**Background**

Makers of steel waste bins still weld the bottom seams by hand, turning each bin over with a hoist. They need a two-station MIG welding cell: one six-axis arm that serves two stations, each of which holds a tacked bin and turns it. An operator loads one station while the arm welds at the other. We expect to build 30 cells a year, including the arm. Cabinet, welding source and fence are supplied separately.

**Goals**

- Weld both bottom seams, which run across the bin 730 mm either side of its middle, in one clamping with the bin upside down.
- Turn a bin upside down within 5 s.
- Carry 8 kg on the tool flange at full reach.
- Weld at 200 A, 60 % duty, without current passing through bearings.
- Follow seams that lie a few millimetres off their nominal line.
- Accept shorter bins, down to 1.0 m, after resetting by hand.

**Constraints**

- The bin weighs 130 kg. It is 1,600 mm long and 1,080 mm deep, in 2 mm sheet. Its hollow rim measures 1,660 by 1,144 mm, 56 mm wide and 38 mm high.
- Each end has a 40 mm lifting trunnion, 320 mm below the rim's top. The trunnions measure 1,658 mm over their ends.
- Bins are lowered in from above by hoist.
- A bin overhead must not fall or swing when air or power fails.
- Machinery and turning bins fit a floor of 4.6 by 3.4 m; the arm's sweep and supply leads may pass outside it.
- No unit to be set down on site weighs more than 1 tonne.
- Air is at 6 bar. The surroundings are indoors, with spatter and zinc dust.
- The maker is a special-purpose machine builder. Its milling machine can't take a complete frame long enough for the bin, and it has no press tooling for these quantities.

**Design reasoning**

**Finding room for two turning bins**

The bin sets the plan. I put the turning axis 610 mm below the rim's top. With the clamping frame on the rim, the farthest point is then a lug 927 mm from the axis. Two beds end to end would need 2 × 2.7 = 5.4 m, which is too long. A turntable with the beds side by side needs their axes at least 1,854 mm apart. The feet then sweep a radius of √(1,350² + 1,465²) = 1,992 mm, a 4.0 m circle on a floor 3.4 m deep.

So the beds are fixed and parallel, with the arm between them. At 1,140 mm from the middle, each axis is 970 mm from the face of the arm's column, and the lug passes it by 43 mm. That is tight, so nothing may be hung on those faces at axis height. The width over both swings is 2 × (1,140 + 927) = 4,134 mm. The left bed stands 340 mm back and the right bed's crank square juts out 5 mm in front, so the depth is about 3.05 m.

The axis is 1,150 mm above the floor. The lugs then pass 223 mm up, 48 mm over the tailstock's lead screw.

**How high the arm must stand**

Upside down, the bin's bottom is 1,620 mm above the floor. With the torch pointing down, the wrist centre is about 450 mm higher. The farthest end of a flat bottom seam is on the left bin, 1,716 mm from J1's axis in plan. The arm reaches 780 + √(200² + 1,080²) = 1,878 mm from its shoulder, which itself is 150 mm off J1.

With the arm on the floor, the wrist must rise about 1,620 mm above the shoulder. That leaves only about 1,100 mm in plan. A 1,440 mm pedestal puts the shoulder at 1,890 mm, and the worst seam end then needs about 1,580 mm of the 1,878.

The column is a welded box, 340 mm square with 10 mm walls. J2's peak torque of 1,900 N m over 1,340 mm tilts its top by 0.05 mrad, or 0.1 mm at 2 m. A 200 mm box would give 0.5 mm, nearly half the wire's diameter.

**Letting the bin turn its own tailstock**

A cradle under the bin would lie across the seams, and a second drive would fight the first through the sheet. I drive only the headstock. Trunnion locators and the clamped rim carry the torque into the bin and out to a free tail shaft.

Bin, rim frame and fixtures ask an estimated 530 N m when they lie level. An 8 N m servo through 161:1 at 80 % gives 1,030 N m, and the reducer is rated at 1,225. At 60 degrees a second, half a turn takes 3 s plus short ramps. The motor's spring-applied brake sees 530 / 161 = 3.3 N m.

The locators are open at the top, so the hoist lowers the bin straight in, and horns on the clamp posts lead the rim down. The empty tail fixture would hang, so an air-driven pin holds it upright for loading. The tailstock runs on profile rails and is set by a Tr 30 × 6 screw. Its lead angle of 4 degrees holds the setting without a lock. It can move 718 mm forward from the full-length position, which suits bins down to about 880 mm, each length with its own rim frame.

Four link clamps press a loose tube frame onto the rim, so that the levers don't bear on 2 mm sheet. A 63 mm cylinder at 6 bar pushes with 1,870 N, and the lever makes that 1,870 × 42 / 66.5 = 1.2 kN. Four give 4.7 kN against about 1.4 kN of bin and frame hanging upside down. The frame presses some 27 mm inboard of the pads under the rim, so each clamp also twists the rim with about 32 N m. That keeps the loading path open, but whether the rim bears it has to be worked out, and it needs a test on thin rims. If it doesn't, the frame's end bars must move out toward the pads, and so must the plates on the levers that fence them in.

When the supply fails, a bin overhead hangs on air trapped in these cylinders, and that air leaks. Each cylinder needs a spring-applied rod lock that holds its full 1,870 N; the lock's release air and its room at the shelf have to be worked out.

**A way back for the welding current**

200 A at 60 % duty heats like 200 × √0.6 = 155 A. It leaves the bin through copper pads under the rim, then runs through the head fixture, a 30 × 5 mm copper link and the spindle to a 400 A brush. The link carries about 1 A/mm². Phenolic discs and bushes part each fixture from its hub, and the brush sits on an insulating block. Screwed straight to the headstock, the rotary union's arm would earth the spindle through the union's bearings, so it sits on a 12 mm phenolic block let into the headstock's top. The spindle still touches its reducer, though, so some current could stray through the reducer's bearings and the earthed frame. Phenolic must also part the spindle from the reducer; whether the reducer's joint then still carries the motor's peak torque has to be worked out.

**Torque along the arm**

J2 is the hard axis. With estimated masses for upper arm, elbow with feeder, forearm, wrist and payload, it holds (20 × 0.39 + 22 × 0.88 + 18 × 1.43 + 3 × 1.88 + 8 × 2.08) × 9.81 ≈ 740 N m. Its motor gives 8 × 121 × 0.8 ≈ 770. J3 asks an estimated 270 N m of 310.

This settles the materials. An iron upper arm would weigh about 20 kg more and add some 70 N m, so the castings beyond the shoulder are A356 aluminium, treated to T6. Base and turret don't load J2 and are cast iron.

J1 carries no weight in torque. At full stretch the inertia is about 126 kg m², so its 430 N m reaches 200 degrees a second in about 1 s. At the wrist, 8 kg held 200 mm ahead of J5 asks 16 N m of J5's 27 or J4's 53. Held 75 mm off J6, it asks 6 of 16.

J1 to J3 use bought cycloidal reducers whose own bearings carry the links. A motor in line with J4 would block the cables, so hypoid gears put it to one side and leave a 50 mm bore. J5 and J6 also have hypoid pairs, with their motors in the forearm. Each hypoid pinion has its own sealed cartridge, shimmed for tooth contact.

**Making thirty a year**

Sand casting suits hollow links at this volume. It asks for 1.5 degrees of draft, cores that can be held and cleaned out, and stock on every seat. The forearm is four castings joined by screws and pins, which keeps each one short at the price of three joints.

Pedestal, stocks and fixtures are welded, mostly from laser-cut S235. Sheet parts are only bent, so they need no press tooling of their own. A complete bed won't go on the milling machine. Each 100 mm square beam therefore gets its pads and is milled alone; then both beams are clamped by their pads to a flat table while the feet are welded on. The positioners' shafts and hubs are turned from C45, and J1's spur gears and the pinion cartridges from 42CrMo4 bar. Motors, reducers, hypoid and bevel gears, bearings, rails, cylinders, torch and seam tracker are bought.

**Wire, cables and hoses**

The wire feeder rides on the elbow, on 20 mm of phenolic because the wire is live. The torch cable is then about 1.1 m long, where pushing wire from the floor would take some 5 m. Motor cables run inside J1 and J4. The welding pack runs outside, in two-screw clamps that can't turn. A rotary joint in the torch mount keeps J6 from twisting its cable. Rotary unions with slip rings take air and switch signals to the fixtures.

**Assembly and service**

The arm is built and wired on a stand that leaves its base open below, then lifted onto the pedestal, where the outer welding pack is added. A round and a diamond pin put a replacement arm back in the same place. Motors sit under screwed covers or in the open, and paired dimples mark each servo axis's zero.

**Check against the brief**

- Both bottom seams in one clamping: met for reach at the farthest seam end; torch access along the whole path is to be tested.
- Half turn within 5 s: met, 3 s plus ramps.
- Loading one station while the arm welds at the other: not shown. Nothing in the model parts the operator from arm, arc and turning bin; screens and a safe limit on J1 have to be settled with the suppliers of fence and cabinet.
- 8 kg at full reach: to be tested. On estimated masses J3 holds it with about 13 % in hand and J2 with about 4 %, which the outer cables may use up. Before release J2's load must be summed again with weighed parts and these cables; above 770 N m it needs a larger motor and reducer. Torch and tracker with their brackets weigh only about 3.3 kg.
- 200 A at 60 %, none through bearings: the rating is met, the bearings are not yet kept free of current; stray current and heating at the pads are to be tested.
- Following the seam: a laser tracker looks ahead of the torch; accuracy to be tested. It must be turned aside before J5 can use its whole range.
- Bins down to 1.0 m: met at 880 mm for the tailstock's travel; the shorter rim frames are still to be drawn. On the right bed one hose clip must first be released.
- Bin dimensions and loading from above: met at nominal size only. The rim has 1.5 mm of play at each end, but a trunnion just 0.1 mm a side in its locator. The buyer must be asked how far trunnions vary in size and place, and the slots cut to suit. With one rim frame the stations couldn't be worked in turn, so two come with each cell; the model shows the one on its bin. How far the bin twists while it drives the tail fixture is to be tested.
- No fall or swing on failure: not met while trapped air alone holds the bin; leakage over time is to be tested. The valves shut the clamps when their coils are dead, check fittings trap the air, and the brake is there to hold the turn; its rating must still be checked against the 3.3 N m.
- Floor of 4.6 by 3.4 m: met, 4.13 by 3.05 m.
- 1 tonne a unit: met by estimate. A positioner is about 680 kg, the pedestal 300 and the arm 150; the whole cell with a bin is about 1,950 kg.
- Air at 6 bar: met, the clamps then give 4.7 kN against 1.4 kN.
- Spatter and dust: to be tested. The arm's gears are sealed and the tracker has a spatter shield, but the tailstock rails have only their carriage seals and the lead screws are bare. Both need covers, which the model lacks.

**A bin hung on air, bearings under current**

The model that follows has neither cure yet. Both hold up its release: the first because a bin could drop on someone, the second because the brief bars current from the bearings.

design.py (build123d, millimetres) builds the pieces and their assembly, and ends with product, the parts list, where each made piece names the folder of its shop programs. Its other words: bodies: what moves as one, the first standing still; joins: how the copies of a body hold; joints: a tree, each at 0 in the pose drawn; stops: copies that meet at the end of a range; loops: pins that close a linkage; couples: gears, screws, belts and cables; order: each copy with the way it comes from, and how far; show: about six seconds of the product at work; stands: false if it is held, hung or bolted down; mounted: what a wall, door or bench holds; yearly: how many are made in a year; spec: the ratings, loads, sizes and flows of such a product; drives: what moves each axis; tools: tool points with their payload; harnesses: wires and cables with their ends, holds and runs, cut to length. Part 1 of 6:

FILE: design.py
"""Two-station MIG welding cell for waste bins: a six-axis arm on a pedestal between two head-and-tailstock positioners."""

import functools
import math
from collections import defaultdict, namedtuple
from contextlib import contextmanager

from build123d import *


# ---------------------------------------------------------------- the cell and the pose
STATION_X, LEFT_SETBACK, PEDESTAL_Y = 1140, 340, 1440
SHOULDER_X, SHOULDER_Z, UPPER_ARM, ELBOW_RISE, FOREARM, FLANGE_X = 150, 450, 780, 200, 1080, 100
POSE = {"J1": 85, "J2": -55, "J3": 39.5, "J4": 0, "J5": 69, "J6": 0}
LIMITS = {"J1": (-170, 170), "J2": (-95, 160), "J3": (-235, 85), "J4": (-200, 200), "J5": (-140, 140), "J6": (-270, 270)}  # each against the link before it

# ---------------------------------------------------------------- shop standards
PITCH = {3: 0.5, 4: 0.7, 5: 0.8, 6: 1, 8: 1.25, 10: 1.5, 12: 1.75, 16: 2, 20: 2.5}  # ISO metric coarse
CLEARANCE = {3: 3.4, 4: 4.5, 5: 5.5, 6: 6.6, 8: 9, 10: 11, 12: 13.5, 16: 17.5}  # ISO 273 medium
COUNTERBORE = {3: 6, 4: 8, 5: 9.5, 6: 11, 8: 14, 10: 17.5, 12: 20, 16: 26}
PIN_RECESS, PIN_RECESS_DEPTH = {6: 8, 8: 11, 10: 14, 12: 17.5}, 2  # by pin: where a diamond pin's collar is trapped between two pieces
CAP_HEAD = {3: (5.5, 2.5), 4: (7, 3), 5: (8.5, 4), 6: (10, 5), 8: (13, 6), 10: (16, 8), 12: (18, 10), 16: (24, 14)}  # ISO 4762: head, key
WASHERS = {8: (8.4, 16, 1.6), 10: (10.5, 20, 2), 12: (13, 24, 2.5)}  # ISO 7089, 300 HV: bore, outside, thickness
KEYS = {8: (3, 1.4), 14: (5, 2.3), 19: (6, 2.8), 24: (8, 3.3)}  # DIN 6885: width, depth in the hub
DRAFT = math.tan(math.radians(1.5))
LEAD_IN, SLIP, PRESS, SEAT = 0.5, 0.04, 0.03, 0.01  # SEAT: a ball bearing's interference, m5 and N7
SHIM = 0.5  # the middle size of every gear shim; the fitter picks from 0.1 to 1 for tooth contact and backlash
X, Y, Z = Vector(1, 0, 0), Vector(0, 1, 0), Vector(0, 0, 1)
UP = (Align.CENTER, Align.CENTER, Align.MIN)
DOWN = (Align.CENTER, Align.CENTER, Align.MAX)


# ---------------------------------------------------------------- faces and hole patterns
def on(x, y, z, out=Z, across=None):
    """A spot on a face, with its z pointing out of the metal."""
    return Plane((x, y, z), across or (Y if abs(out.X) > 0.9 else X), out).location


def circle_of(face, pcd, count, start=None):
    turns = [math.radians((180 / count if start is None else start) + 360 * k / count) for k in range(count)]
    return [face * Pos(pcd / 2 * math.cos(t), pcd / 2 * math.sin(t)) for t in turns]


def grid_of(face, across, along=0):
    return [face * Pos(x, y) for x in sorted({-across / 2, across / 2}) for y in sorted({-along / 2, along / 2})]


def lifted(spots, height):
    return [spot * Pos(0, 0, height) for spot in spots]


# ---------------------------------------------------------------- machined features
Cut = namedtuple("Cut", "kind spot size depth through cored lead", defaults=(False, 0, LEAD_IN))
CUTS = defaultdict(list)  # by piece: its machined faces, bores and holes, in any order
STEPS = {}  # by turned piece: its outside and inside, each as steps (diameter, from z, to z); a tapered nose adds the diameter of its tip
GROOVES = {}  # by turned piece: an outside groove (diameter, from z, to z)
THREADS = {}  # by turned piece: a fine thread (diameter, pitch, from z, to z, 1 outside or -1 inside)
FOLDS = {}  # by bent piece: the middle line of its section, thickness, inner radius and width


def drilled(spots, d, depth, through=True):
    return [Cut("drill", spot, d, depth, through) for spot in spots]


def reamed(spots, d, depth, through=True):
    return [Cut("ream", spot, d, depth, through) for spot in spots]


def tapped(spots, m, depth, through=False):
    return [Cut("tap", spot, m, depth, through) for spot in spots]


def sunk(spots, d, depth):
    return [Cut("sink", spot, d, depth) for spot in spots]


def cleared(spots, m, depth, sink=0):
    return drilled(spots, CLEARANCE[m], depth) + (sunk(spots, COUNTERBORE[m], sink) if sink else [])


def pin_recess(spots, d):
    """For the collar of the diamond pin, which is the last of a pair."""
    return sunk(spots[-1:], PIN_RECESS[d], PIN_RECESS_DEPTH)


def bored(spot, d, depth, cored=0, fit=False, lead=LEAD_IN):
    return [Cut("seat" if fit else "bore", spot, d, depth, False, cored, lead)]


def faced(spot, width, length, stock=8):
    return [Cut("face", spot * Pos(0, 0, stock), (width, length, 0), stock)]


def pocketed(spots, width, length, radius, depth):
    return [Cut("pocket", spot, (width, length, radius), depth) for spot in spots]


def hexagon(spot, flats, depth):
    """Six flats on a round end."""
    return [Cut("hexagon", spot, flats, depth)]


def grease_ports(spots, wall):
    """Each gear case has an inlet and an outlet, shut by M6 plugs."""
    return tapped(spots, 6, 8) + drilled(spots, 4.5, wall)


def zero_mark(spot):
    """One of two dimples that line up at an axis's zero; they find the motor's turn, and its encoder gives the rest."""
    return drilled(lifted([spot], 1), 3, 2, False)


def pilot_of(cut):
    """Diameter and depth of the drilled hole under a tap or reamer."""
    under, deeper = {"tap": (PITCH.get(cut.size, 0), 3 * PITCH.get(cut.size, 0)), "ream": (0.25, 1)}.get(cut.kind, (0, 0))
    return (round(4 * (cut.size - under)) / 4 if cut.kind == "ream" else cut.size - under), cut.depth + (0 if cut.through else deeper)


def cutter(cut):
    """The metal that one feature takes away."""
    if cut.kind in ("face", "pocket"):
        return Solid.extrude(Face(outline(oblong(*cut.size))), -Z * cut.depth).moved(cut.spot)
    if cut.kind == "hexagon":
        corners = [tuple(spot.position)[:2] for spot in circle_of(Location(), cut.size / math.cos(math.pi / 6), 6, 0)]
        return Solid.extrude(Face(Wire.make_circle(cut.size), [outline(corners)]), -Z * cut.depth).moved(cut.spot)
    half = [(0, 0), (cut.size / 2, 0), (cut.size / 2, -cut.depth), (0, -cut.depth)]
    if cut.kind in ("drill", "tap", "ream") and not cut.through:
        d, depth = pilot_of(cut)
        half[3:] = [(d / 2, -cut.depth), (d / 2, -depth)] * (d < cut.size) + [(0, -depth - 0.3 * d)]
    if cut.kind == "seat":
        half[1:2] = [(cut.size / 2 + cut.lead, 0), (cut.size / 2, -cut.lead)]
    return spun(half, cut.spot)


def machine(piece):
    """Cuts the piece's faces, bores and holes from the part that is being built."""
    for cut in CUTS[piece]:
        if cut.kind in ("face", "pocket", "hexagon", "bore", "seat"):
            add(cutter(cut), mode=Mode.SUBTRACT)
    for kinds in (("sink",), ("drill", "tap", "ream")):
        if tools := [cutter(cut) for cut in CUTS[piece] if cut.kind in kinds]:
            add(tools, mode=Mode.SUBTRACT)


# ---------------------------------------------------------------- outlines and bodies
def oblong(width, length, radius=0, x=0, y=0):
    return [(x + i * width / 2, y + j * length / 2, radius) for i, j in ((-1, -1), (1, -1), (1, 1), (-1, 1))]


def octagon(width, length, bevel, x=0, y=0, radius=3):
    """An oblong with its corners cut off."""
    half = [(width / 2 - bevel, -length / 2), (width / 2, bevel - length / 2), (width / 2, length / 2 - bevel), (width / 2 - bevel, length / 2)]
    return [(x + u, y + v, radius) for u, v in both_sides(half)]


def both_sides(half):
    """An outline that is symmetric about x = 0, from its right half, listed upward."""
    return half + [(-p[0], *p[1:]) for p in half[::-1] if p[0]]


def outline(corners):
    """A closed wire through corners (x, y) or (x, y, radius)."""
    points, ends, edges = [Vector(c[0], c[1]) for c in corners], [], []
    for k, (corner, p) in enumerate(zip(corners, points)):
        a, b = (points[k - 1] - p).normalized(), (points[(k + 1) % len(points)] - p).normalized()
        radius, half = corner[2] if len(corner) > 2 else 0, math.radians(a.get_angle(b)) / 2
        back = radius / math.tan(half)
        ends.append((p + a * back, p + (a + b).normalized() * (radius / math.sin(half) - radius), p + b * back) if radius else (p,))
    for k, end in enumerate(ends):
        if len(end) > 1:
            edges.append(Edge.make_three_point_arc(*end))
        if (end[-1] - ends[(k + 1) % len(ends)][0]).length > 1e-6:
            edges.append(Edge.make_line(end[-1], ends[(k + 1) % len(ends)][0]))
    return Wire(edges)


def sketch(corners, place=Location()):
    return Face(outline(corners)).moved(place)


def inset(corners, by):
    """An anticlockwise outline, drawn in all round."""
    points, moved = [Vector(c[0], c[1]) for c in corners], []
    for k, (corner, p) in enumerate(zip(corners, points)):
        a, b = (p - points[k - 1]).normalized(), (points[(k + 1) % len(points)] - p).normalized()
        q = p + Z.cross(a + b) * (by / (1 + a.dot(b)))
        moved.append((q.X, q.Y, max(corner[2] - math.copysign(by, a.cross(b).Z * by), 1) if len(corner) > 2 and corner[2] else 0))
    return moved


def slab(corners, levels, place=Location()):
    """An outline lofted through levels (height, inset): a block with draft and bevelled edges."""
    return Solid.make_loft([outline(inset(corners, by)).moved(place * Pos(0, 0, z)) for z, by in levels], ruled=True)


def drafted(low, high, bevel=3):
    """Levels of a slab that is widest at the parting, z = 0."""
    return [(low, -low * DRAFT + bevel), (low + bevel, -(low + bevel) * DRAFT), (0, 0), (high - bevel, (high - bevel) * DRAFT), (high, high * DRAFT + bevel)]


def spun(half, place=Location()):
    """A body turned from its half section (radius, z) or (radius, z, fillet)."""
    return Solid.revolve(sketch(half, Plane.XZ.location), 360, Axis.Z).moved(place)


def drum(side, place):
    """A cast round that lies in the parting: its ends are coned for draft."""
    return spun([(0, side[0][1] - side[0][0] * 2 * DRAFT), *side, (0, side[-1][1] + side[-1][0] * 2 * DRAFT)], place)


def evenly(rows, count=16):
    """Rows at even steps, on curves through the given ones that never overshoot."""
    rates = [[(v - u) / (b[0] - a[0]) for u, v in zip(a, b)] for a, b in zip(rows, rows[1:])]
    slopes = [rates[0], *([2 * p * q / (p + q) if p * q > 0 else 0 for p, q in zip(a, b)] for a, b in zip(rates, rates[1:])), rates[-1]]
    for i in range(count):
        x = rows[0][0] + (rows[-1][0] - rows[0][0]) * i / (count - 1)
        k = max(j for j in range(len(rows) - 1) if rows[j][0] <= x)
        h = rows[k + 1][0] - rows[k][0]
        t = (x - rows[k][0]) / h
        yield [(1 + 2 * t) * (1 - t) ** 2 * a + t * (1 - t) ** 2 * h * p + t * t * (3 - 2 * t) * b + t * t * (t - 1) * h * q
               for a, b, p, q in zip(rows[k], rows[k + 1], slopes[k], slopes[k + 1])]


def limb(rows, radius=5, smooth=False):
    """A body along x through rows (x, y0, y1, half height, bevel at y0, bevel at y1); sides and ends have draft from z = 0."""
    wires = []
    for x, y0, y1, h, c0, c1 in evenly(rows) if smooth else rows:
        a, b = y0 + (h - c0) * DRAFT, y1 - (h - c1) * DRAFT
        top = [(b, h - c1, radius), (b - c1, h, radius), (a + c0, h, radius), (a, h - c0, radius)]
        wires.append(outline([(y1, 0), *top, (y0, 0), *((y, -z, r) for y, z, r in top[::-1])]).moved(on(x, 0, 0, X)))
    first, last, lean = rows[0][0] + 0.2, rows[-1][0] - 0.2, 100 * DRAFT
    ends = [(first, 0), (first + lean, -100), (last - lean, -100), (last, 0), (last - lean, 100), (first + lean, 100)]
    return (Solid.make_loft(wires, ruled=not smooth) & Solid.extrude(sketch(ends, on(0, -400, 0, -Y)), Y * 800)).solid()


def contour(steps, side, lead=LEAD_IN):
    """(radius, z) along the outside (side 1) or inside (-1) of a turned piece; every proud corner has its lead-in."""
    points = []
    for k, (d, z0, z1, *tip) in enumerate(steps):
        if tip:
            return points + [(tip[0] / 2, z1)]
        low, high = (min(lead, side * (d - steps[j][0]) / 4) if 0 <= j < len(steps) else lead for j in (k - 1, k + 1))
        points += [(d / 2 - side * low, z0), (d / 2, z0 + low)] if low > 0.1 else [(d / 2, z0)]
        points += [(d / 2, z1 - high), (d / 2 - side * high, z1)] if high > 0.1 else [(d / 2, z1)]
    return points


def half_section(piece):
    outside, inside = STEPS[piece]
    bore = contour(inside, -1) if inside else [(0, outside[0][1]), (0, outside[-1][2])]
    return sketch(contour(outside, 1) + bore[::-1], Plane.XZ.location)


def folded_section(piece):
    path, thickness, radius, _ = FOLDS[piece]
    points, sides = [Vector(*p) for p in path], {1: [], -1: []}
    ways = [(b - a).normalized() for a, b in zip(points, points[1:])]
    for p, a, b in zip(points, ways[:1] + ways, ways + ways[-1:]):
        for side, corners in sides.items():
            q, turn = p + Z.cross(a + b) * (side * thickness / 2 / (1 + a.dot(b))), side * a.cross(b).Z
            corners.append((q.X, q.Y, 0 if abs(turn) < 1e-6 else radius + thickness * (turn < 0)))
    return sketch(sides[-1] + sides[1][::-1])


def tube_section(width, height, wall):
    return Face(outline(oblong(width, height, 1.5 * wall)), [outline(oblong(width - 2 * wall, height - 2 * wall, 0.5 * wall))])


def gear_section(module, teeth, backlash):
    """Involute teeth of 20 degrees; one tooth lies on +x."""
    pitch, angle = module * teeth / 2, math.radians(20)
    base, root, tip = pitch * math.cos(angle), pitch - 1.25 * module, pitch + module
    involute = lambda a: math.tan(a) - a
    half = lambda r: (math.pi * module / 2 - backlash) / (2 * pitch) + involute(angle) - involute(math.acos(min(base / r, 1)))
    polar = lambda r, a: Vector(r * math.cos(a), r * math.sin(a))
    radii, step, edges = [max(base, root) + (tip - max(base, root)) * (k / 4) ** 1.5 for k in range(5)], 2 * math.pi / teeth, []
    for mid in (k * step for k in range(teeth)):
        for side in (-1, 1):
            edges.append(Edge.make_spline([polar(r, mid + side * half(r)) for r in radii]))
            if root < base:
                edges.append(Edge.make_line(polar(root, mid + side * half(root)), polar(base, mid + side * half(base))))
        edges.append(Edge.make_three_point_arc(*(polar(tip, mid + k * half(tip)) for k in (-1, 0, 1))))
        edges.append(Edge.make_three_point_arc(*(polar(root, mid + a) for a in (half(root), step / 2, step - half(root)))))
    return Face(Wire.combine(edges)[0])


def keyed_bore(shaft, z0, z1, play=0):
    """Cuts a hub's bore and keyway from the part that is being built."""
    width, deep = KEYS[shaft]
    with Locations((0, 0, z0)):
        Cylinder(shaft / 2, z1 - z0, align=UP, mode=Mode.SUBTRACT)
        Box(shaft / 2 + deep, width + play, z1 - z0, align=(Align.MIN, Align.CENTER, Align.MIN), mode=Mode.SUBTRACT)


def push_in_fittings(mouths, length=14):
    """Adds a fitting for 8 mm hose under each mouth."""
    with Locations(*mouths):
        Cylinder(6.5, length, align=DOWN)


# ================================================================ standard parts and bought units
Motor = namedtuple("Motor", "rating square length pilot pcd screw shaft reach flange grams")
MOTORS = {  # AC servos with brake and absolute encoder, by flange size
    130: Motor("2.5 kW 8 N m 4500 rpm", 130, 200, 110, 145, 8, 24, 55, 12, 11000),
    100: Motor("1.5 kW 4.8 N m 4500 rpm", 100, 185, 95, 115, 8, 19, 44, 12, 6500),
    80: Motor("1 kW 3.2 N m 5000 rpm", 80, 170, 70, 90, 6, 19, 40, 9, 4000),
    60: Motor("400 W 1.27 N m 6000 rpm", 60, 125, 50, 70, 5, 14, 30, 7, 1700),
    40: Motor("200 W 0.48 N m 6000 rpm", 40, 120, 30, 46, 3, 8, 25, 5, 800),
}
STATOR_END, BRAKE_END = 0.6, 0.8  # as parts of a motor's length
Reducer = namedtuple("Reducer", "name ratio outside flange pilot inset carrier case_bolts output_bolts sleeve seal wall motor grams")
REDUCERS = {  # bolts: circle, count, thread; wall: from the case's seat to the motor's
    "Hollow": Reducer("hollow cycloidal reducer 32.54:1, 490 N m", 32.54, 190, 57, 156, 10, 140, (173, 8, 8), (116, 8, 10), 90, 0, 0, 0, 11000),
    "Heavy": Reducer("cycloidal reducer 161:1, 1225 N m", 161, 222, 20, 182, 30, 136, (204, 16, 8), (100, 8, 10), 36, 52, 64, 130, 13000),
    "Large": Reducer("cycloidal reducer 121:1, 784 N m", 121, 184, 20, 148, 30, 136, (166, 12, 8), (100, 8, 10), 36, 52, 64, 130, 8200),
    "Small": Reducer("cycloidal reducer 121:1, 320 N m", 121, 140, 34, 112, 22, 100, (126, 12, 6), (70, 8, 8), 30, 42, 48, 80, 5000),
}
CARRIER_GAP, CARRIER_PILOT, CASE_GRIP, OUTPUT_DOWEL_L = 6, 3, 11, 24
BEARINGS = {"7000": (10, 26, 8, 19), "7202": (15, 35, 11, 45), "7903": (17, 30, 7, 17), "71810": (50, 65, 7, 50)}  # angular contact, in pairs back to back: bore, outside, width, grams
CROSSED = {"J4": (55, 120, 15, (65, 8, 5), (105, 8, 5)), "J5": (35, 95, 15, (45, 8, 4), (83, 8, 4))}  # RU85 and RU66: bore, outside, width, taps of the inner ring, bolts of the outer
CROSS_D, CROSS_FLATS, CROSS_SHOULDER, WASHER_RECESS = 17, 12, 24, 4  # the cross shaft drives its two gears by flats
Hypoid = namedtuple("Hypoid", "ratio inner outer height web bore head teeth cartridge")
HYPOIDS = {  # ring and pinion are drawn to their pitch surfaces, which touch; teeth: the pinion's heel and toe from its front bearing
    "J4": Hypoid(60, 80, 110, 37.5, 27.5, 55, 14, (12, 28), "J4"),
    "J5": Hypoid(80, 54, 70, 10.5, 4, 35, 12, (8.5, 24.5), "Pinion"),
    "J6": Hypoid(60, 54, 70, 10, 5, CROSS_D - SEAT, 12, (8.5, 24.5), "Pinion"),
}
Cartridge = namedtuple("Cartridge", "outside bearing length seal nut flange span motor")
CARTRIDGE_SIZES = {  # length: over both bearings; nut: pitch, outside, width; span: from the nose to the motor
    "J4": Cartridge(42, "7202", 44, (20, 30, 5), (1, 25, 5), 8, 98, 60),  # 4.3 kN of thrust at peak torque: half the bearing's static rating
    "Pinion": Cartridge(30, "7000", 78, (14, 22, 4), (0.75, 18, 4), 6, 133, 40),  # 3 kN of thrust at J5's peak torque: two thirds of the bearing's static rating
}
PINION_TAIL_D, O_RING, O_RING_GROOVE, O_RING_Z = 8, 2, (2.5, 1.6), -25  # the groove's width and depth
BEVEL_MODULE, BEVEL_TEETH, BEVEL_FACE, BEVEL_BORE, BEVEL_FLATS, BEVEL_BACK = 1.5, (48, 40), 7, 24, 18, 35
BEVEL_SEAT = (48, 42, 50)  # on the tool flange: diameter, from, to
BEVEL_PINS, BEVEL_TURN = [on(side * 24.2, 0, 46, X * side) for side in (1, -1)], Rot(0, 0, 180 / BEVEL_TEETH[1])  # two pins drive the tool flange
CYLINDER_SIDE, CYLINDER_BOLTS, CYLINDER_DEAD, ROD_D, ROD_OUT = 75.5, 56.5, 49, 16, 8  # ISO 21287, bore 63
CLAMP_STROKE, CLAMP_SHUT, INDEX_STROKE = 50, 45, 25  # a clamp meets the work with 5 mm of its stroke in hand
RAIL_W, RAIL_H, RAIL_L, RAIL_PITCH, CARRIAGE_H, CARRIAGE_BOLTS = 28, 26, 1120, 80, 42, (72, 52)  # profile rail 30, flanged carriage
SHAFT_D, PILLOW_H, PILLOW_BOLTS, PILLOW_FOOT, PILLOW_RING = 65, 76.2, 203, 27, 84  # UCP213
SUPPORT_H, SUPPORT_L, SUPPORT_FOOT, SUPPORT_BOLTS, LEAD_D, LEAD, JOURNAL_D = 45, 50, 22, 102, 30, 6, 20  # Tr 30 x 6
NUT_D, NUT_L, NUT_FLANGE, NUT_BOLTS = 48, 70, 15, (88, 30)
UNION_ARM = 133.7
CABLE_CLAMP_W, CABLE_CLAMP_BOLTS = 16, 18
BRUSH_BOLTS, BRUSH_FOOT = 170, 6
BUFFER_D, BUFFER_H, BUFFER_STUD, STOP_PIN_D, STOP_PIN_L, OVERRUN = 34, 18, 18, 16, 60, 3  # a stop pin meets its buffer 3 degrees beyond the controller's range


def make_screw(m, length):
    head, key = CAP_HEAD[m]
    with BuildPart() as screw:
        add(spun([(0, -length), (m / 2 - 0.4, -length), (m / 2, 0.4 - length), (m / 2, 0), (head / 2, 0), (head / 2, 0.9 * m), (head / 2 - 0.1 * m, m), (0, m)]))
        with BuildSketch(Plane.XY.offset(m)):
            RegularPolygon(key / 2, 6, major_radius=False)
        extrude(amount=-0.55 * m, mode=Mode.SUBTRACT)
    return screw.part


def make_set_screw(m, length):
    with BuildPart() as screw:
        Cylinder(m / 2, length, align=DOWN)
        with BuildSketch():
            RegularPolygon(m / 4, 6, major_radius=False)
        extrude(amount=-3, mode=Mode.SUBTRACT)
    return screw.part


def make_hexagon_bolt():
    with BuildPart() as bolt:
        with BuildSketch():
            RegularPolygon(15, 6, major_radius=False)
        extrude(amount=12.5)
        Cylinder(10, 60, align=DOWN)
    return bolt.part


def make_pinion_nut(kind):
    size = CARTRIDGE_SIZES[kind]
    _, outside, width = size.nut
    with BuildPart() as nut:  # DIN 981
        Cylinder(outside / 2, width, align=UP)
        Hole(BEARINGS[size.bearing][0] / 2)
        with PolarLocations(outside / 2, 4):
            Box(4, width - 1, width, align=UP, mode=Mode.SUBTRACT)
    return nut.part


def make_o_ring(bore):
    with BuildPart() as ring:
        Torus((bore + O_RING) / 2, O_RING / 2)
    return ring.part


def make_lock_nut():
    with BuildPart() as nut:
        with BuildSketch():
            RegularPolygon(4, 6, major_radius=False)
        extrude(amount=4.7)
        Cylinder(3.6, 6.2, align=UP)
        Hole(2.5)
    return nut.part


def make_ring(bore, outside, width):
    """A washer, a shim ring or a spacer."""
    with BuildPart() as ring:
        Cylinder(outside / 2, width, align=UP)
        Hole(bore / 2)
    return ring.part


def make_bearing_ring(number, which):
    bore, outside, width, _ = BEARINGS[number]
    edge, track = (bore / 2, 0) if which == "inner" else (outside / 2, 0.05)
    track += (bore + 0.55 * (outside - bore)) / 2
    with BuildPart() as ring:  # the balls are drawn as a ridge on the inner ring
        add(spun([(edge, 0), (track, 0), (track, width / 2 - 1.5), (track + 1.5, width / 2), (track, width / 2 + 1.5), (track, width), (edge, width)]))
    return ring.part


def make_lip_seal(shaft, outside, width):
    a, b = shaft / 2 - 0.3, outside / 2 + 0.15  # lip and rubber jacket are drawn into what they press on
    with BuildPart() as seal:
        add(spun([(a + 1, 0), (b, 0), (b, width), (b - 1.5, width), (b - 1.5, 2), (a + 2.2, 2), (a + 1.8, width - 1), (a, width - 1), (a, width - 3)]))
    return seal.part


def make_dowel(d, length):
    with BuildPart() as dowel:
        Cylinder(d / 2, length, align=UP)
        chamfer(dowel.edges().filter_by(GeomType.CIRCLE), LEAD_IN)
    return dowel.part


def make_diamond_pin(d, length, collar=False):
    """Its head is relieved along x to two narrow lands, so that it locates along y only"""
    land, waist = d / 5, 0.7 * d
    with BuildPart() as pin:
        add(spun([(0, 0), (d / 2 - LEAD_IN, 0), (d / 2, LEAD_IN), (d / 2, length / 2), (d / 2 - SEAT, length / 2), (d / 2 - SEAT, length - LEAD_IN), (d / 2 - LEAD_IN, length), (0, length)]))
        with BuildSketch(Plane.XY.offset(length / 2)):
            Circle(d)
            Polygon(*both_sides([(land / 2, -d / 2), (waist / 2, 0), (land / 2, d / 2)]), mode=Mode.SUBTRACT)
        extrude(amount=length / 2, mode=Mode.SUBTRACT)
        if collar:
            with Locations((0, 0, length / 2)):
                Cylinder(PIN_RECESS[d] / 2 - 0.2, PIN_RECESS_DEPTH - 0.2, align=UP)
    return pin.part


def make_eye_bolt():
    with BuildPart() as bolt:  # DIN 580 M10
        add(spun([(0, -17), (5, -17), (5, 0), (12.5, 0), (12.5, 3), (8, 9), (0, 9)]))
        with Locations(on(0, 0, 25, Y)):
            Torus(17.5, 5)
    return bolt.part


def make_buffer():
    with BuildPart() as buffer:
        add(spun([(0, -BUFFER_STUD), (6, -BUFFER_STUD), (6, 0), (BUFFER_D / 2, 0), (BUFFER_D / 2, BUFFER_H, 4), (0, BUFFER_H)]))
        with BuildSketch(Plane.XY.offset(BUFFER_H)):
            RegularPolygon(4, 6, major_radius=False)
        extrude(amount=-6, mode=Mode.SUBTRACT)
    return buffer.part


def make_grease_plug():
    with BuildPart() as plug:
        add(spun([(0, -6), (3, -6), (3, 0), (6, 0), (6, 4, 0.8), (0, 4)]))
        with BuildSketch(Plane.XY.offset(4)):
            RegularPolygon(2, 6, major_radius=False)
        extrude(amount=-3, mode=Mode.SUBTRACT)
    return plug.part


def clip_eye(bore):
    """Where the bundle lies in a P-clip whose screw is at the origin; it runs along y."""
    return on(bore / 2 + 10, 0, bore / 2 + 2, Y)


def clamp_bolts(*places):
    return [spot for place in places for spot in grid_of(place, 0, CABLE_CLAMP_BOLTS)]


def make_p_clip(bore):
    with BuildPart() as clip:
        extrude(sketch([(-7, -7, 4), (bore / 2 + 10, -7), (bore / 2 + 10, 7), (-7, 7, 4)]), 2)
        Hole(CLEARANCE[6] / 2)
        with Locations(clip_eye(bore)):
            Cylinder(bore / 2 + 1.9, 14)
            Cylinder(bore / 2, 14, mode=Mode.SUBTRACT)
    return clip.part


def make_cable_clamp(bore):
    """Its two screws keep it from turning when the bundle swings."""
    with BuildPart() as clamp:
        extrude(sketch(oblong(14, CABLE_CLAMP_BOLTS + 14, 4)), 2)
        Box(bore / 2 + 10, CABLE_CLAMP_W, 2, align=(Align.MIN, Align.CENTER, Align.MIN))
        with GridLocations(0, CABLE_CLAMP_BOLTS, 1, 2):
            Hole(CLEARANCE[6] / 2)
        with Locations(clip_eye(bore)):
            Cylinder(bore / 2 + 1.9, CABLE_CLAMP_W)
            Cylinder(bore / 2, CABLE_CLAMP_W, mode=Mode.SUBTRACT)
    return clamp.part


# ---------------------------------------------------------------- servo motors: flange on z = 0, shaft toward +z
def motor_bolts(size, face=Location()):
    return circle_of(face, MOTORS[size].pcd, 4)


def motor_sockets(size):
    """The mouths of the power socket and the encoder socket."""
    length = MOTORS[size].length
    if size == 40:
        return on(0, -8, -length - 4, -Z), on(0, 8, -length - 4, -Z)
    return on(size / 2 + 8, 0, -0.7 * length, X), on(0.42 * size + 8, 0, -0.9 * length, X)


def motor_section(size, z):
    motor = MOTORS[size]
    flat = (motor.pcd - CAP_HEAD[motor.screw][0] - 2) / math.sqrt(2) - size / 2
    return sketch(both_sides([(flat, -size / 2), (size / 2, -flat), (size / 2, flat), (flat, size / 2)]), Pos(0, 0, z))


def make_motor_stator(size):
    motor = MOTORS[size]
    back = STATOR_END * motor.length
    with BuildPart() as stator:
        extrude(motor_section(size, -back), back)
        extrude(sketch(oblong(size, size, size / 9)), -motor.flange)
        Cylinder((motor.pilot - SLIP) / 2, 3, align=UP)
        Hole(motor.shaft / 2 + 0.02)
        with Locations((0, 0, -motor.flange - 4)):
            Cylinder(0.27 * size + 0.5, back - motor.flange - 10, align=DOWN, mode=Mode.SUBTRACT)
        with Locations(*motor_bolts(size)):
            Hole(CLEARANCE[motor.screw] / 2)
    return stator.part


def make_motor_rotor(size):
    motor = MOTORS[size]
    width, deep = KEYS[motor.shaft]
    with BuildPart() as rotor:
        with Locations((0, 0, motor.reach)):
            Cylinder((motor.shaft - SLIP) / 2, motor.reach + 0.9 * motor.length, align=DOWN)
            Box(motor.shaft / 2 + deep - 0.3, width - SLIP, 0.7 * motor.reach, align=(Align.MIN, Align.CENTER, Align.MAX))
        with Locations((0, 0, -motor.flange - 4.1)):  # magnets
            Cylinder(0.27 * size, STATOR_END * motor.length - motor.flange - 10.2, align=DOWN)
        with Locations((0, 0, -STATOR_END * motor.length - 3), (0, 0, -0.88 * motor.length)):  # brake disc and code disc
            Cylinder(0.3 * size, 3)
    return rotor.part


def make_motor_brake(size):
    motor = MOTORS[size]
    with BuildPart() as brake:
        extrude(motor_section(size, -BRAKE_END * motor.length), (BRAKE_END - STATOR_END) * motor.length)
        if size > 40:
            with Locations(motor_sockets(size)[0]):
                Cylinder(10, 10, align=DOWN)
        with Locations((0, 0, -STATOR_END * motor.length)):
            Cylinder(0.3 * size + 1, 5, align=DOWN, mode=Mode.SUBTRACT)
            Cylinder(motor.shaft / 2 + 1, motor.length, mode=Mode.SUBTRACT)
    return brake.part


def make_motor_encoder(size):
    length, radius = MOTORS[size].length, 0.42 * size
    with BuildPart() as cap:
        add(spun([(0, -length), (radius, -length, size / 16), (radius, -BRAKE_END * length), (radius - 3, -BRAKE_END * length), (radius - 3, 6 - length), (0, 6 - length)]))
        with Locations(*motor_sockets(size)[size > 40:]):
            Cylinder(7, 9.5, align=DOWN)
    return cap.part


# ---------------------------------------------------------------- cycloidal reducers: the case seats on z = 0, output toward +z
def output_z(kind):
    """The face of the link that sits on the carrier."""
    return REDUCERS[kind].flange + CARRIER_GAP


def case_bolts(kind, face):
    return circle_of(face, *REDUCERS[kind].case_bolts[:2])


def output_bolts(kind, face):
    return circle_of(face, *REDUCERS[kind].output_bolts[:2])


def output_dowels(kind, face):
    """The carrier's pilot centres a link, so one diamond pin is enough to set its turn."""
    return circle_of(face, REDUCERS[kind].output_bolts[0], 1, 0)


def drive_seat(kind, face, cored):
    """What a housing needs for a reducer on this face, and for its seal and motor behind."""
    reducer = REDUCERS[kind]
    motor, back = MOTORS[reducer.motor], face * on(0, 0, -reducer.wall, -Z)
    return (bored(face, reducer.pilot, reducer.inset + 1, cored, fit=True) + bored(face * Pos(0, 0, 6 - reducer.inset), cored, 7, 40) * bool(cored)
            + tapped(case_bolts(kind, face), reducer.case_bolts[2], 17)
            + bored(back, motor.pilot, 4, fit=True) + bored(back, reducer.seal, 15, fit=True) + bored(back, reducer.seal - 4, reducer.wall - reducer.inset)
            + tapped(motor_bolts(reducer.motor, back), motor.screw, 2 * motor.screw + 1))


def output_seat(kind, face, thickness, sink=0):
    """What a link needs to sit on a reducer's carrier."""
    reducer = REDUCERS[kind]
    m, back = reducer.output_bolts[2], face * on(0, 0, -thickness, -Z)
    return (bored(face, reducer.carrier, CARRIER_PILOT, fit=True) + reamed(output_dowels(kind, face), m, CARRIER_PILOT + OUTPUT_DOWEL_L / 2 + 1, False)
            + cleared(output_bolts(kind, face), m, thickness) + sunk(output_bolts(kind, back), WASHERS[m][1] + 1, sink) * bool(sink))


SLEEVE_TOP, SLEEVE_PILOT, SLEEVE_BOLTS, SLEEVE_BORE = 15, 2, (74, 6), 58
CASE_PORT = Rot(0, 0, 100) * on(REDUCERS["Hollow"].outside / 2, 0, 26, X)  # J1's grease outlet
for kind, reducer in REDUCERS.items():
    carrier_face = on(0, 0, output_z(kind) + CARRIER_PILOT)
    CUTS[f"{kind} reducer case"] = cleared(case_bolts(kind, on(0, 0, reducer.flange)), reducer.case_bolts[2], reducer.flange, reducer.flange - CASE_GRIP)
    CUTS[f"{kind} reducer carrier"] = (tapped(output_bolts(kind, carrier_face), reducer.output_bolts[2], 20)
                                       + reamed(output_dowels(kind, carrier_face), reducer.output_bolts[2] - SEAT, OUTPUT_DOWEL_L / 2, False))
CUTS["Hollow reducer case"] += tapped([CASE_PORT], 6, 8)
CUTS["Hollow reducer input"] = tapped(circle_of(on(0, 0, -SLEEVE_TOP, -Z), *SLEEVE_BOLTS), 5, 12)


def make_reducer_case(kind):
    r = REDUCERS[kind]
    bore, pilot, race = r.carrier / 2 + 0.05, (r.pilot - SLIP) / 2, r.carrier / 2 + 3.05
    with BuildPart() as case:
        add(spun([(bore, -r.inset), (pilot - 1, -r.inset), (pilot, 1 - r.inset), (pilot, 0), (r.outside / 2, 0), (r.outside / 2, r.flange - 0.5), (r.outside / 2 - 0.5, r.flange),
                  (bore, r.flange), (bore, r.flange - 5.95), (race, r.flange - 5.95), (race, 1.95), (bore, 1.95)]))
        machine(f"{kind} reducer case")
    return case.part


def make_reducer_carrier(kind):
    r = REDUCERS[kind]
    rim, top, room, hollow = (r.carrier - SLIP) / 2, output_z(kind) + CARRIER_PILOT, r.sleeve / 2 + 0.05, SLEEVE_BORE / 2 * (kind == "Hollow")
    with BuildPart() as carrier:  # with its crankshafts, cycloid discs and main bearings
        add(spun([(room, -r.inset), (rim, -r.inset), (rim, 2), (rim + 3, 2), (rim + 3, r.flange - 6), (rim, r.flange - 6), (rim, top - 0.5), (rim - 0.5, top),
                  (hollow, top), (hollow, 10.1), (room + 3, 10.1), (room + 3, -0.1), (room, -0.1)]))
        machine(f"{kind} reducer carrier")
    return carrier.part


def make_reducer_input(kind):
    r = REDUCERS[kind]
    with BuildPart() as gear:
        with Locations((0, 0, 10)):
            Cylinder((r.sleeve - SLIP) / 2, 10 + (r.wall - 5 if r.motor else SLEEVE_TOP), align=DOWN)
            Cylinder(r.sleeve / 2 + 3, 10, align=DOWN)  # the sun gear
        if r.motor:
            keyed_bore(MOTORS[r.motor].shaft, -r.wall, MOTORS[r.motor].reach - r.wall)
        else:
            Hole(SLEEVE_BORE / 2)
            machine("Hollow reducer input")
    return gear.part


# ---------------------------------------------------------------- wrist bearings and gear sets
for axis, (bore, outside, width, inner, outer) in CROSSED.items():
    CUTS[f"{axis} bearing inner ring"] = tapped(circle_of(on(0, 0, width), *inner[:2]), inner[2], width, True)
    CUTS[f"{axis} bearing outer ring"] = cleared(circle_of(on(0, 0, width), *outer[:2], 0), outer[2], width, outer[2] + 0.4)
    CUTS[f"{axis} ring gear"] = cleared(circle_of(on(0, 0, HYPOIDS[axis].web), *inner[:2]), inner[2], HYPOIDS[axis].web)
    CUTS[f"{axis} gear shim"] = cleared(circle_of(on(0, 0, SHIM), *inner[:2]), inner[2], SHIM)
GEAR_SEATS = {"J4": 78, "J5": 56}  # the diameter on which a ring gear sits on its bearing


def make_crossed_ring(axis, which):
    bore, outside, width, _, _ = CROSSED[axis]
    edge, track = (bore / 2, (bore + outside) / 4 - 0.03) if which == "inner" else ((outside - SLIP) / 2, (bore + outside) / 4 + 0.03)
    with BuildPart() as ring:
        add(spun([(edge, 0), (track, 0), (track, width / 2 - 3), (track + 3, width / 2), (track, width / 2 + 3), (track, width), (edge, width)]))
        machine(f"{axis} bearing {which} ring")
    return ring.part


def flats_in_bore(bore, flats, z0, z1):
    """Gives the bore of the gear that is being built its two flats."""
    depth = (bore - flats) / 2 + 0.2
    with Locations(*grid_of(Pos(0, 0, z0), flats + depth)):
        Box(depth, math.sqrt(bore ** 2 - flats ** 2) + 0.4, z1 - z0, align=UP)


def make_ring_gear(axis):
    """Its back is on z = 0 and its teeth face +z."""
    gear = HYPOIDS[axis]
    bore, inner, outer = gear.bore / 2, gear.inner / 2, gear.outer / 2
    seat, shoulder = GEAR_SEATS.get(axis, 0) / 2, CROSS_SHOULDER / 2
    back = {"J4": [(seat, 0), (seat, 22), (outer, 22)], "J5": [(seat, 0), (seat, 1), (outer, 1)], "J6": [(outer, 0)]}[axis]
    hub = [(15, gear.web), (15, J6_HUB_L - 1.5), (shoulder, J6_HUB_L - 1.5), (shoulder, J6_HUB_L), (bore, J6_HUB_L)] if axis == "J6" else [(bore, gear.web)]
    with BuildPart() as ring:
        add(spun([(bore, 0), *back, (outer, gear.height), (inner, gear.height), (inner, gear.web), *hub]))
        with BuildSketch(Plane.XY.offset(gear.height)):
            with PolarLocations((inner + outer) / 2, gear.ratio):
                Rectangle(1.5 * (outer - inner), gear.inner * 1.4 / gear.ratio, rotation=30)  # spiral tooth gaps
        extrude(amount=-2, mode=Mode.SUBTRACT)
        if axis == "J6":
            Cylinder(11.5, WASHER_RECESS, align=UP, mode=Mode.SUBTRACT)
            flats_in_bore(CROSS_D, CROSS_FLATS, WASHER_RECESS, J6_HUB_L)
        machine(f"{axis} ring gear")
    return ring.part


def make_gear_shim(axis):
    return ring_shim(f"{axis} gear shim", CROSSED[axis][0] + 0.5, GEAR_SEATS[axis])


def pinion_tail(size):
    """Where the nut's thread ends and the coupling begins."""
    return -size.length - size.nut[2] - 3


def make_hypoid_pinion(axis):
    gear = HYPOIDS[axis]
    size, (heel, toe), head = CARTRIDGE_SIZES[gear.cartridge], gear.teeth, gear.head / 2
    end, tail = MOTORS[size.motor].reach + 1 - size.span, pinion_tail(size)
    shank, shoulder = BEARINGS[size.bearing][0] / 2, size.seal[0] / 2
    with BuildPart() as pinion:
        add(spun([(0, end), (PINION_TAIL_D / 2, end), (PINION_TAIL_D / 2, tail), (shank, tail), (shank, 1 - size.length), (shank + SEAT / 2, 2 - size.length), (shank + SEAT / 2, 0),
                  (shoulder, 0), (shoulder, 3), (head - 1, 5), (head - 1, heel - 1), (head, heel), (head, toe - 0.5), (head - 0.5, toe), (0, toe)]))
    return pinion.part


def make_coupling(kind):
    size = CARTRIDGE_SIZES[kind]
    motor = MOTORS[size.motor]
    with BuildPart() as coupling:
        with Locations((0, 0, pinion_tail(size))):
            Cylinder(motor.shaft / 2 + 6, size.span + pinion_tail(size) - 5, align=DOWN)
            Hole(PINION_TAIL_D / 2)
        keyed_bore(motor.shaft, -size.span, motor.reach - size.span, 0.25)  # its clamp carries the torque, and the key stands by
    return coupling.part


def make_bevel_gear(teeth, mate, back):
    """The cone's apex is at the origin and the gear lies toward +z; back: the rest of its half section."""
    cone, reach, m = math.atan2(teeth, mate), BEVEL_MODULE * math.hypot(teeth, mate) / 2, BEVEL_MODULE
    toe = 1 - BEVEL_FACE / reach
    point = lambda f, h: (f * (reach * math.sin(cone) + h * math.cos(cone)), f * (reach * math.cos(cone) - h * math.sin(cone)))
    flank = [(-1.2 * m, -1.4 * m), (-0.73 * m, 0), (-0.31 * m, m), (0.31 * m, m), (0.73 * m, 0), (1.2 * m, -1.4 * m)]
    tooth = Solid.make_loft([Wire.make_polygon([(point(f, h)[0], f * w, point(f, h)[1]) for w, h in flank]) for f in (toe + 0.005, 0.995)], ruled=True)
    with BuildPart() as gear:
        add(spun([point(toe, -2 * m), point(toe, -1.25 * m), point(1, -1.25 * m), point(1, -2.2 * m), *back]))
        with PolarLocations(0, teeth):
            add(tooth)
    return gear.part


def make_cross_bevel_gear():
    with BuildPart() as gear:
        add(make_bevel_gear(*BEVEL_TEETH, [(31, BEVEL_BACK), (BEVEL_BORE / 2, BEVEL_BACK), (BEVEL_BORE / 2, 27.5)]))
        flats_in_bore(BEVEL_BORE, BEVEL_FLATS, 27.5, BEVEL_BACK)
    return gear.part


def make_flange_bevel_gear():
    bore, start, end = BEVEL_SEAT
    with BuildPart() as gear:
        add(make_bevel_gear(*BEVEL_TEETH[::-1], [(27.3, end), ((bore - PRESS) / 2, end), ((bore - PRESS) / 2, start), (21, start), (21, 32.3)]))
        with Locations(BEVEL_TURN.inverse() * BEVEL_PINS[0]):
            Hole(1.5)
    return gear.part


# ---------------------------------------------------------------- guides, bearings and air parts of the positioners
RAIL_HOLES = [RAIL_PITCH * (k + 0.5) for k in range(RAIL_L // RAIL_PITCH)]
CUTS["Rail"] = cleared([on(0, y, RAIL_H) for y in RAIL_HOLES], 8, RAIL_H, 12)
CUTS["Carriage"] = tapped(grid_of(on(0, 0, CARRIAGE_H), *CARRIAGE_BOLTS), 10, 16, True)
CUTS["Screw support"] = cleared(grid_of(on(0, 0, SUPPORT_FOOT), SUPPORT_BOLTS), 10, SUPPORT_FOOT)
CUTS["Lead nut"] = cleared(grid_of(on(0, 0, 0, -Z), *NUT_BOLTS), 8, NUT_FLANGE)
CUTS["Valve"] = cleared(grid_of(on(0, -10, 22), 22), 4, 22)
CUTS["Earth brush"] = cleared(grid_of(on(0, 0, BRUSH_FOOT), BRUSH_BOLTS), 6, BRUSH_FOOT)
CUTS["Union housing"] = cleared(grid_of(on(0, 7, -UNION_ARM, Y), 24), 6, 7)
for use in ("Clamp", "Index"):
    CUTS[f"{use} cylinder"] = tapped(grid_of(Location(), CYLINDER_BOLTS, CYLINDER_BOLTS), 8, 18)
    CUTS[f"{use} rod"] = tapped([on(0, 0, ROD_OUT)], 10, 18)
VALVE_PORTS = {"P": on(0, -30, 11, -Y), "A": on(-11, 30, 11, Y), "B": on(11, 30, 11, Y), "coil": on(104, 34, 11, X)}
VALVE_OUTLETS = [VALVE_PORTS[port] for port in "AB"]
UNION_INLETS, UNION_SOCKET = [on(-72, 22, z, -X) for z in (10, -10)], on(-56, 22, -28, -X)
UNION_OUTLETS = {side: [Rot(0, side * turn, 0) * on(0, 51, 70) for turn in (30, 48)] for side in (1, -1)}
ROTOR_SOCKETS = {side: Rot(0, side * 14, 0) * on(0, 51, 65) for side in (1, -1)}
SWITCH_L = 24
SWITCH_LEAD = on(SWITCH_L / 2, 0, 5, X)
CUTS["Union rotor"] = tapped([on(0, 51, -58, -Z)], 10, 27, True)
GRUB_SPOTS = [Rot(0, 0, turn) * on(PILLOW_RING / 2, 0, 9, X) for turn in (-30, -150)]
CUTS["Pillow inner ring"] = tapped(GRUB_SPOTS, 10, 11, True)
BRUSH_STUD = on(60, 0, 23, X)


def make_rail():
    with BuildPart() as rail:
        half = [(RAIL_W / 2, 0), (RAIL_W / 2, 8), (10, 12), (10, 16), (RAIL_W / 2, 20), (RAIL_W / 2, 23), (11, RAIL_H)]
        extrude(sketch(both_sides(half), on(0, 0, 0, -Y)), RAIL_L, Y)
        machine("Rail")
    return rail.part


def carriage_section(outside, y):
    track = [(0, RAIL_H + 1), (10.1, RAIL_H + 1), (14.05, 23.05), (14.05, 19.95), (10.5, 16.4), (10.5, 13), (15, 8.5), (15, 6)]
    return sketch(both_sides(track + outside), on(0, y, 0, -Y))


def make_carriage():
    with BuildPart() as carriage:
        extrude(carriage_section([(30, 6), (30, 26), (45, 26), (45, CARRIAGE_H)], -36), 72, Y)
        machine("Carriage")
    return carriage.part


def make_carriage_end_cap():
    with BuildPart() as cap:
        extrude(carriage_section([(29.5, 6), (29.5, CARRIAGE_H - 1, 3)], 36), 13, Y)
        with Locations(on(0, 49, 34, Y)):  # grease nipple
            Cylinder(4, 8, align=UP)
        with Locations((-23, 0, 3.5), (23, 0, 3.5)):  # the bottom seals join the two caps
            Box(12, 98, 2.5, align=UP)
        mirror(about=Plane.XZ)
    return cap.part


def make_screw_support():
    with BuildPart() as support:
        extrude(sketch(both_sides([(65, 0), (65, SUPPORT_FOOT), (35, SUPPORT_FOOT), (35, 88, 3)]), on(0, 0, 0, -Y)), SUPPORT_L / 2, both=True)
        with Locations(on(0, 0, SUPPORT_H, Y)):
            Hole(17.05)
        machine("Screw support")
    return support.part


def make_lead_screw():
    with BuildPart() as screw:
        Cylinder(LEAD_D / 2, LEAD_L, align=UP)
        with Locations((0, 0, LEAD_L / 2)):
            Cylinder((JOURNAL_D + SEAT) / 2, LEAD_L + 2 * SUPPORT_L + 10)
        Box(14, 14, SUPPORT_L + 35, align=DOWN)  # for a crank
    return screw.part


def make_lead_nut():
    with BuildPart() as nut:
        extrude(sketch(oblong(108, 56, 12)), NUT_FLANGE)
        Cylinder(NUT_D / 2, NUT_L, align=UP)
        Hole(LEAD_D / 2)
        machine("Lead nut")
    return nut.part


def make_pillow_block():
    with BuildPart() as block:
        extrude(sketch(oblong(265, 70, 14)), PILLOW_FOOT)
        fillet(block.edges().group_by(Axis.Z)[-1], 3)
        extrude(sketch(both_sides([(78, 20), (70, PILLOW_H + 10)]), on(0, 0, 0, -Y)), 16, both=True)
        add(spun([(0, -24), (74, -24, 8), (74, 24, 8), (0, 24)], on(0, 0, PILLOW_H, Y)))
        with Locations(Pos(0, 0, PILLOW_H) * Rot(0, 45, 0)):  # grease nipple
            Cylinder(4, 86, align=UP)
        with Locations(on(0, 0, PILLOW_H, Y)):
            Hole(PILLOW_RING / 2 + 0.05)
            Cylinder(46.05, 16.1, mode=Mode.SUBTRACT)
        with Locations(on(0, 24, PILLOW_H, Y), on(0, -24, PILLOW_H, Y)):  # the seals lie deep
            Cylinder(48, 12, mode=Mode.SUBTRACT)
        with BuildSketch():
            with GridLocations(PILLOW_BOLTS, 0, 2, 1):
                SlotOverall(30, 25)
        extrude(amount=PILLOW_FOOT, mode=Mode.SUBTRACT)
    return block.part


def make_pillow_inner_ring():
    with BuildPart() as ring:
        Cylinder(PILLOW_RING / 2, 65, align=UP)
        with Locations((0, 0, 40)):  # the ball track
            Cylinder(46, 16)
        Hole(SHAFT_D / 2)
        machine("Pillow inner ring")
    return ring.part


def cylinder_ports(stroke):
    return [on(CYLINDER_SIDE / 2 + 12, 0, z, X) for z in (-14, 10 - CYLINDER_DEAD - stroke)]


def make_cylinder(use, stroke):
    """Its front face is on z = 0, and the rod comes out toward +z."""
    with BuildPart() as body:
        with BuildSketch():
            RectangleRounded(CYLINDER_SIDE, CYLINDER_SIDE, 7)
            with GridLocations(24, CYLINDER_SIDE, 2, 2):  # sensor grooves
                Rectangle(5, 6, mode=Mode.SUBTRACT)
        extrude(amount=-CYLINDER_DEAD - stroke)
        push_in_fittings(cylinder_ports(stroke))
        Cylinder(ROD_D / 2 + 0.03, 20, align=DOWN, mode=Mode.SUBTRACT)
        with Locations((0, 0, -20)):
            Cylinder(31.5, stroke + 16, align=DOWN, mode=Mode.SUBTRACT)
        machine(f"{use} cylinder")
    return body.part


def make_cylinder_switch():
    """It stands on the floor of a sensor groove, and its own screw wedges it there."""
    with BuildPart() as switch:
        extrude(sketch(oblong(SWITCH_L, 5, 1)), 7)
    return switch.part


def make_rod(use, stroke):
    with BuildPart() as rod:  # drawn in
        add(spun([(0, -36 - stroke), (31.45, -36 - stroke), (31.45, -20 - stroke), (ROD_D / 2, -20 - stroke), (ROD_D / 2, ROD_OUT), (0, ROD_OUT)]))
        machine(f"{use} rod")
    return rod.part


def make_valve():
    with BuildPart() as valve:
        extrude(sketch(oblong(86, 35, 2, 4)), 22)
        extrude(sketch([(47, -14), (80, -14, 2), (80, 20), (92, 20, 2), (92, 48, 2), (54, 48, 2), (54, 14), (47, 14)]), 22)  # coil and plug
        push_in_fittings(VALVE_PORTS.values())
        with Locations(*grid_of(on(0, -17, 11, -Y), 42)):  # silencers
            Cone(6, 4, 16, align=UP)
        machine("Valve")
    return valve.part


def make_union_housing():
    with BuildPart() as housing:
        add(spun([(45.05, 7), (60, 7), (60, 37, 2), (45.05, 37)], on(0, 0, 0, Y)))
        extrude(sketch(both_sides([(22, -UNION_ARM - 8, 4), (22, -48)]), on(0, 0, 0, -Y)), 7, Y)  # torque arm
        push_in_fittings(UNION_INLETS, 18)
        with Locations(UNION_SOCKET):
            Cylinder(5, 14, align=DOWN)
        machine("Union housing")
    return housing.part


def make_union_rotor():
    bore = SHAFT_D / 2
    with BuildPart() as rotor:
        add(spun([(bore, 7), (45, 7), (45, 38), (58, 38), (58, 65, 2), (bore, 65)], on(0, 0, 0, Y)))
        push_in_fittings(UNION_OUTLETS[1] + UNION_OUTLETS[-1])
        with Locations(*ROTOR_SOCKETS.values()):
            Cylinder(5, 9, align=DOWN)
        machine("Union rotor")
    return rotor.part


def make_earth_brush():
    with BuildPart() as holder:
        extrude(sketch(oblong(BRUSH_BOLTS + 20, 22, 5)), BRUSH_FOOT)
        Box(60, 22, 33, align=UP)
        Box(30, 14, 45, align=UP)  # the sprung brush, drawn as it sits, pressed back by the spindle's bare rim
        with Locations(on(0, 0, BRACKET_H - BRUSH_BLOCK[2], Y)):
            Hole(SPINDLE_FLANGE / 2)
        with Locations(BRUSH_STUD):
            Cylinder(9, 32, align=DOWN)
        machine("Earth brush")
    return holder.part


# ================================================================ pedestal
PEDESTAL_H, COLUMN, COLUMN_WALL, PEDESTAL_TOP_T = 1440, 340, 10, 24.6
RUNNER_L, RUNNER_W, RUNNER_H, RUNNER_WALL, SOLE_W, SOLE_L, SOLE_T = 1000, 100, 60, 5, 880, 700, 15
PEDESTAL_RIB_H, PEDESTAL_RIB_W, PEDESTAL_RIB_PITCH, RIB_T = 850, 105, 200, 12
SOLE_TOP = RUNNER_H + SOLE_T
COLUMN_H = PEDESTAL_H - PEDESTAL_TOP_T - SOLE_TOP
BASE_SIDE, BASE_BOLTS, BASE_TURN = 283, 250, Rot(0, 0, -90)  # the arm's mounting face: four M16
BASE_DOWELS = grid_of(on(90, 0, 0), 0, BASE_BOLTS)  # they put a changed arm back in its place
CUTS["Pedestal runner"] = drilled(grid_of(on(0, 0, 0, -Z), RUNNER_L - 64), 18, RUNNER_WALL)
SOLE_EARTH, EARTH_CLIP = on(0, SOLE_L / 2 - 110, SOLE_T), Pos(-14, 90)  # an earth stud, and from it the clip that relieves its lead
CUTS["Pedestal sole"] = tapped([SOLE_EARTH, SOLE_EARTH * EARTH_CLIP], 6, SOLE_T, True)
CUTS["Pedestal top"] = (faced(on(0, 0, PEDESTAL_TOP_T), COLUMN, COLUMN, 3) + tapped(grid_of(on(0, 0, PEDESTAL_TOP_T), BASE_BOLTS, BASE_BOLTS), 16, PEDESTAL_TOP_T, True)
                        + reamed([BASE_TURN * spot for spot in lifted(BASE_DOWELS, PEDESTAL_TOP_T)], 12 - PRESS, PEDESTAL_TOP_T))


def mitred_tube(piece, length, width, height, wall, toe=0):
    with BuildPart() as foot:
        extrude(tube_section(width, height, wall).moved(on(0, 0, height / 2, X)), length / 2, both=True)
        extrude(sketch(both_sides([(length / 2 + toe + 1, -1), (length / 2 + toe - height - 1, height + 1)]), on(0, 0, 0, -Y)), width, both=True, mode=Mode.INTERSECT)
        machine(piece)
    return foot.part


def straight_tube(piece, width, height, wall, length):
    with BuildPart() as tube:
        extrude(tube_section(width, height, wall), length)
        machine(piece)
    return tube.part

def plate(piece, corners, thickness, holes=(), z=0):
    """A flat piece that lies on z, with its cut holes (x, y, d) and its machined features."""
    with BuildPart() as flat:
        extrude(sketch(corners, Pos(0, 0, z)), thickness, Z)
        for x, y, d in holes:
            with Locations((x, y)):
                Hole(d / 2)
        machine(piece)
    return flat.part


def ring_shim(piece, bore, outside):
    with BuildPart() as shim:
        Cylinder(outside / 2, SHIM, align=UP)
        Hole(bore / 2)
        machine(piece)
    return shim.part


def bent(piece):
    with BuildPart() as sheet:
        extrude(folded_section(piece), FOLDS[piece][3], Z)
        machine(piece)
    return sheet.part


def turned(piece):
    with BuildPart() as part:
        revolve(half_section(piece), Axis.Z)
        if piece in GROOVES:
            d, z0, z1 = GROOVES[piece]
            add(spun([(d / 2, z0), (d, z0), (d, z1), (d / 2, z1)]), mode=Mode.SUBTRACT)
        machine(piece)
    return part.part


def make_pedestal_runner():
    return mitred_tube("Pedestal runner", RUNNER_L, RUNNER_W, RUNNER_H, RUNNER_WALL)


def make_pedestal_sole():
    return plate("Pedestal sole", oblong(SOLE_W, SOLE_L, 3), SOLE_T, [(0, 0, 120)])  # the hole vents the column


def make_column_wall():
    return plate("Column wall", oblong(COLUMN - COLUMN_WALL, COLUMN_H, 0, COLUMN_WALL / 2, COLUMN_H / 2), COLUMN_WALL)


def make_pedestal_rib():
    return plate("Pedestal rib", [(0, 0), (PEDESTAL_RIB_W, 0), (PEDESTAL_RIB_W, 15), (18, PEDESTAL_RIB_H, 3), (0, PEDESTAL_RIB_H)], RIB_T)


def make_pedestal_top():
    return plate("Pedestal top", oblong(COLUMN, COLUMN, 2), PEDESTAL_TOP_T)


# ================================================================ positioner: x across the bed, y along it from the tail end
TUBE, TUBE_WALL, FOOT_L, FOOT_TOE, BED_L, GAUGE, CAP_T, PAD_T = 100, 6, 1076, 24, 2700, 750, 6, 12
SCREW_PLATE_W, SCREW_PLATE_L, PLATE_T = 205, 1360, 15
RAIL_Y, SUPPORT_Y, LEAD_L, NUT_Y, FORK_T = 5, 55, 800, 92, 25  # against its back stop the tailstock still carries the bin
PAD_STOCK, PLATE_STOCK = 3, 5  # milled off the bed's pads, and off each stock's seats and top, after welding
STOCK_Y, STOCK_W, STOCK_D, STOCK_WALL, STOCK_TOP = 230, 648, 230, 6, 1024
STOCK_FOOT, STOCK_LID, CARRIAGE_PITCH = (850, 340), (720, 270), 238
STOCK_RIB_H, STOCK_RIB_W, STOCK_RIB_PITCH = 515, 94, 136
SPACER_W, SPACER_D, SPACER_H, SPACER_BOLTS, PILLOW_PITCH = 270, 70, 50, 110, 200
BRIDGE_W, BRIDGE_D, BRIDGE_H, BRIDGE_T, BRIDGE_FOOT = 180, 80, 222, 10, 62
GUIDE_L, GUIDE_SEAT = 29, 32
BRACKET_Y, BRACKET_BOLTS, BRACKET_FOOT, BRUSH_Y = 285, (290, 70), 24, 326
BRUSH_BLOCK, BRUSH_BLOCK_BOLTS = (230, 22, 15), 210  # it keeps the return lead off the frame
UNION_BLOCK, UNION_BLOCK_BOLTS = (80, 20, 12), 60  # it parts the head union's arm from the frame
SPINDLE_FLANGE, SPINDLE_FLANGE_T, COLLAR_D, COLLAR_W, INDEX_PIN_D = 150, 24, 130, 44, 20
SHAFT_Y, HUB_Y, HUB_BOSS, HUB_BOLTS, HUB_FLANGE_T, HUB_PIN_Y = 88, 430, 100, (124, 6), 20, 452
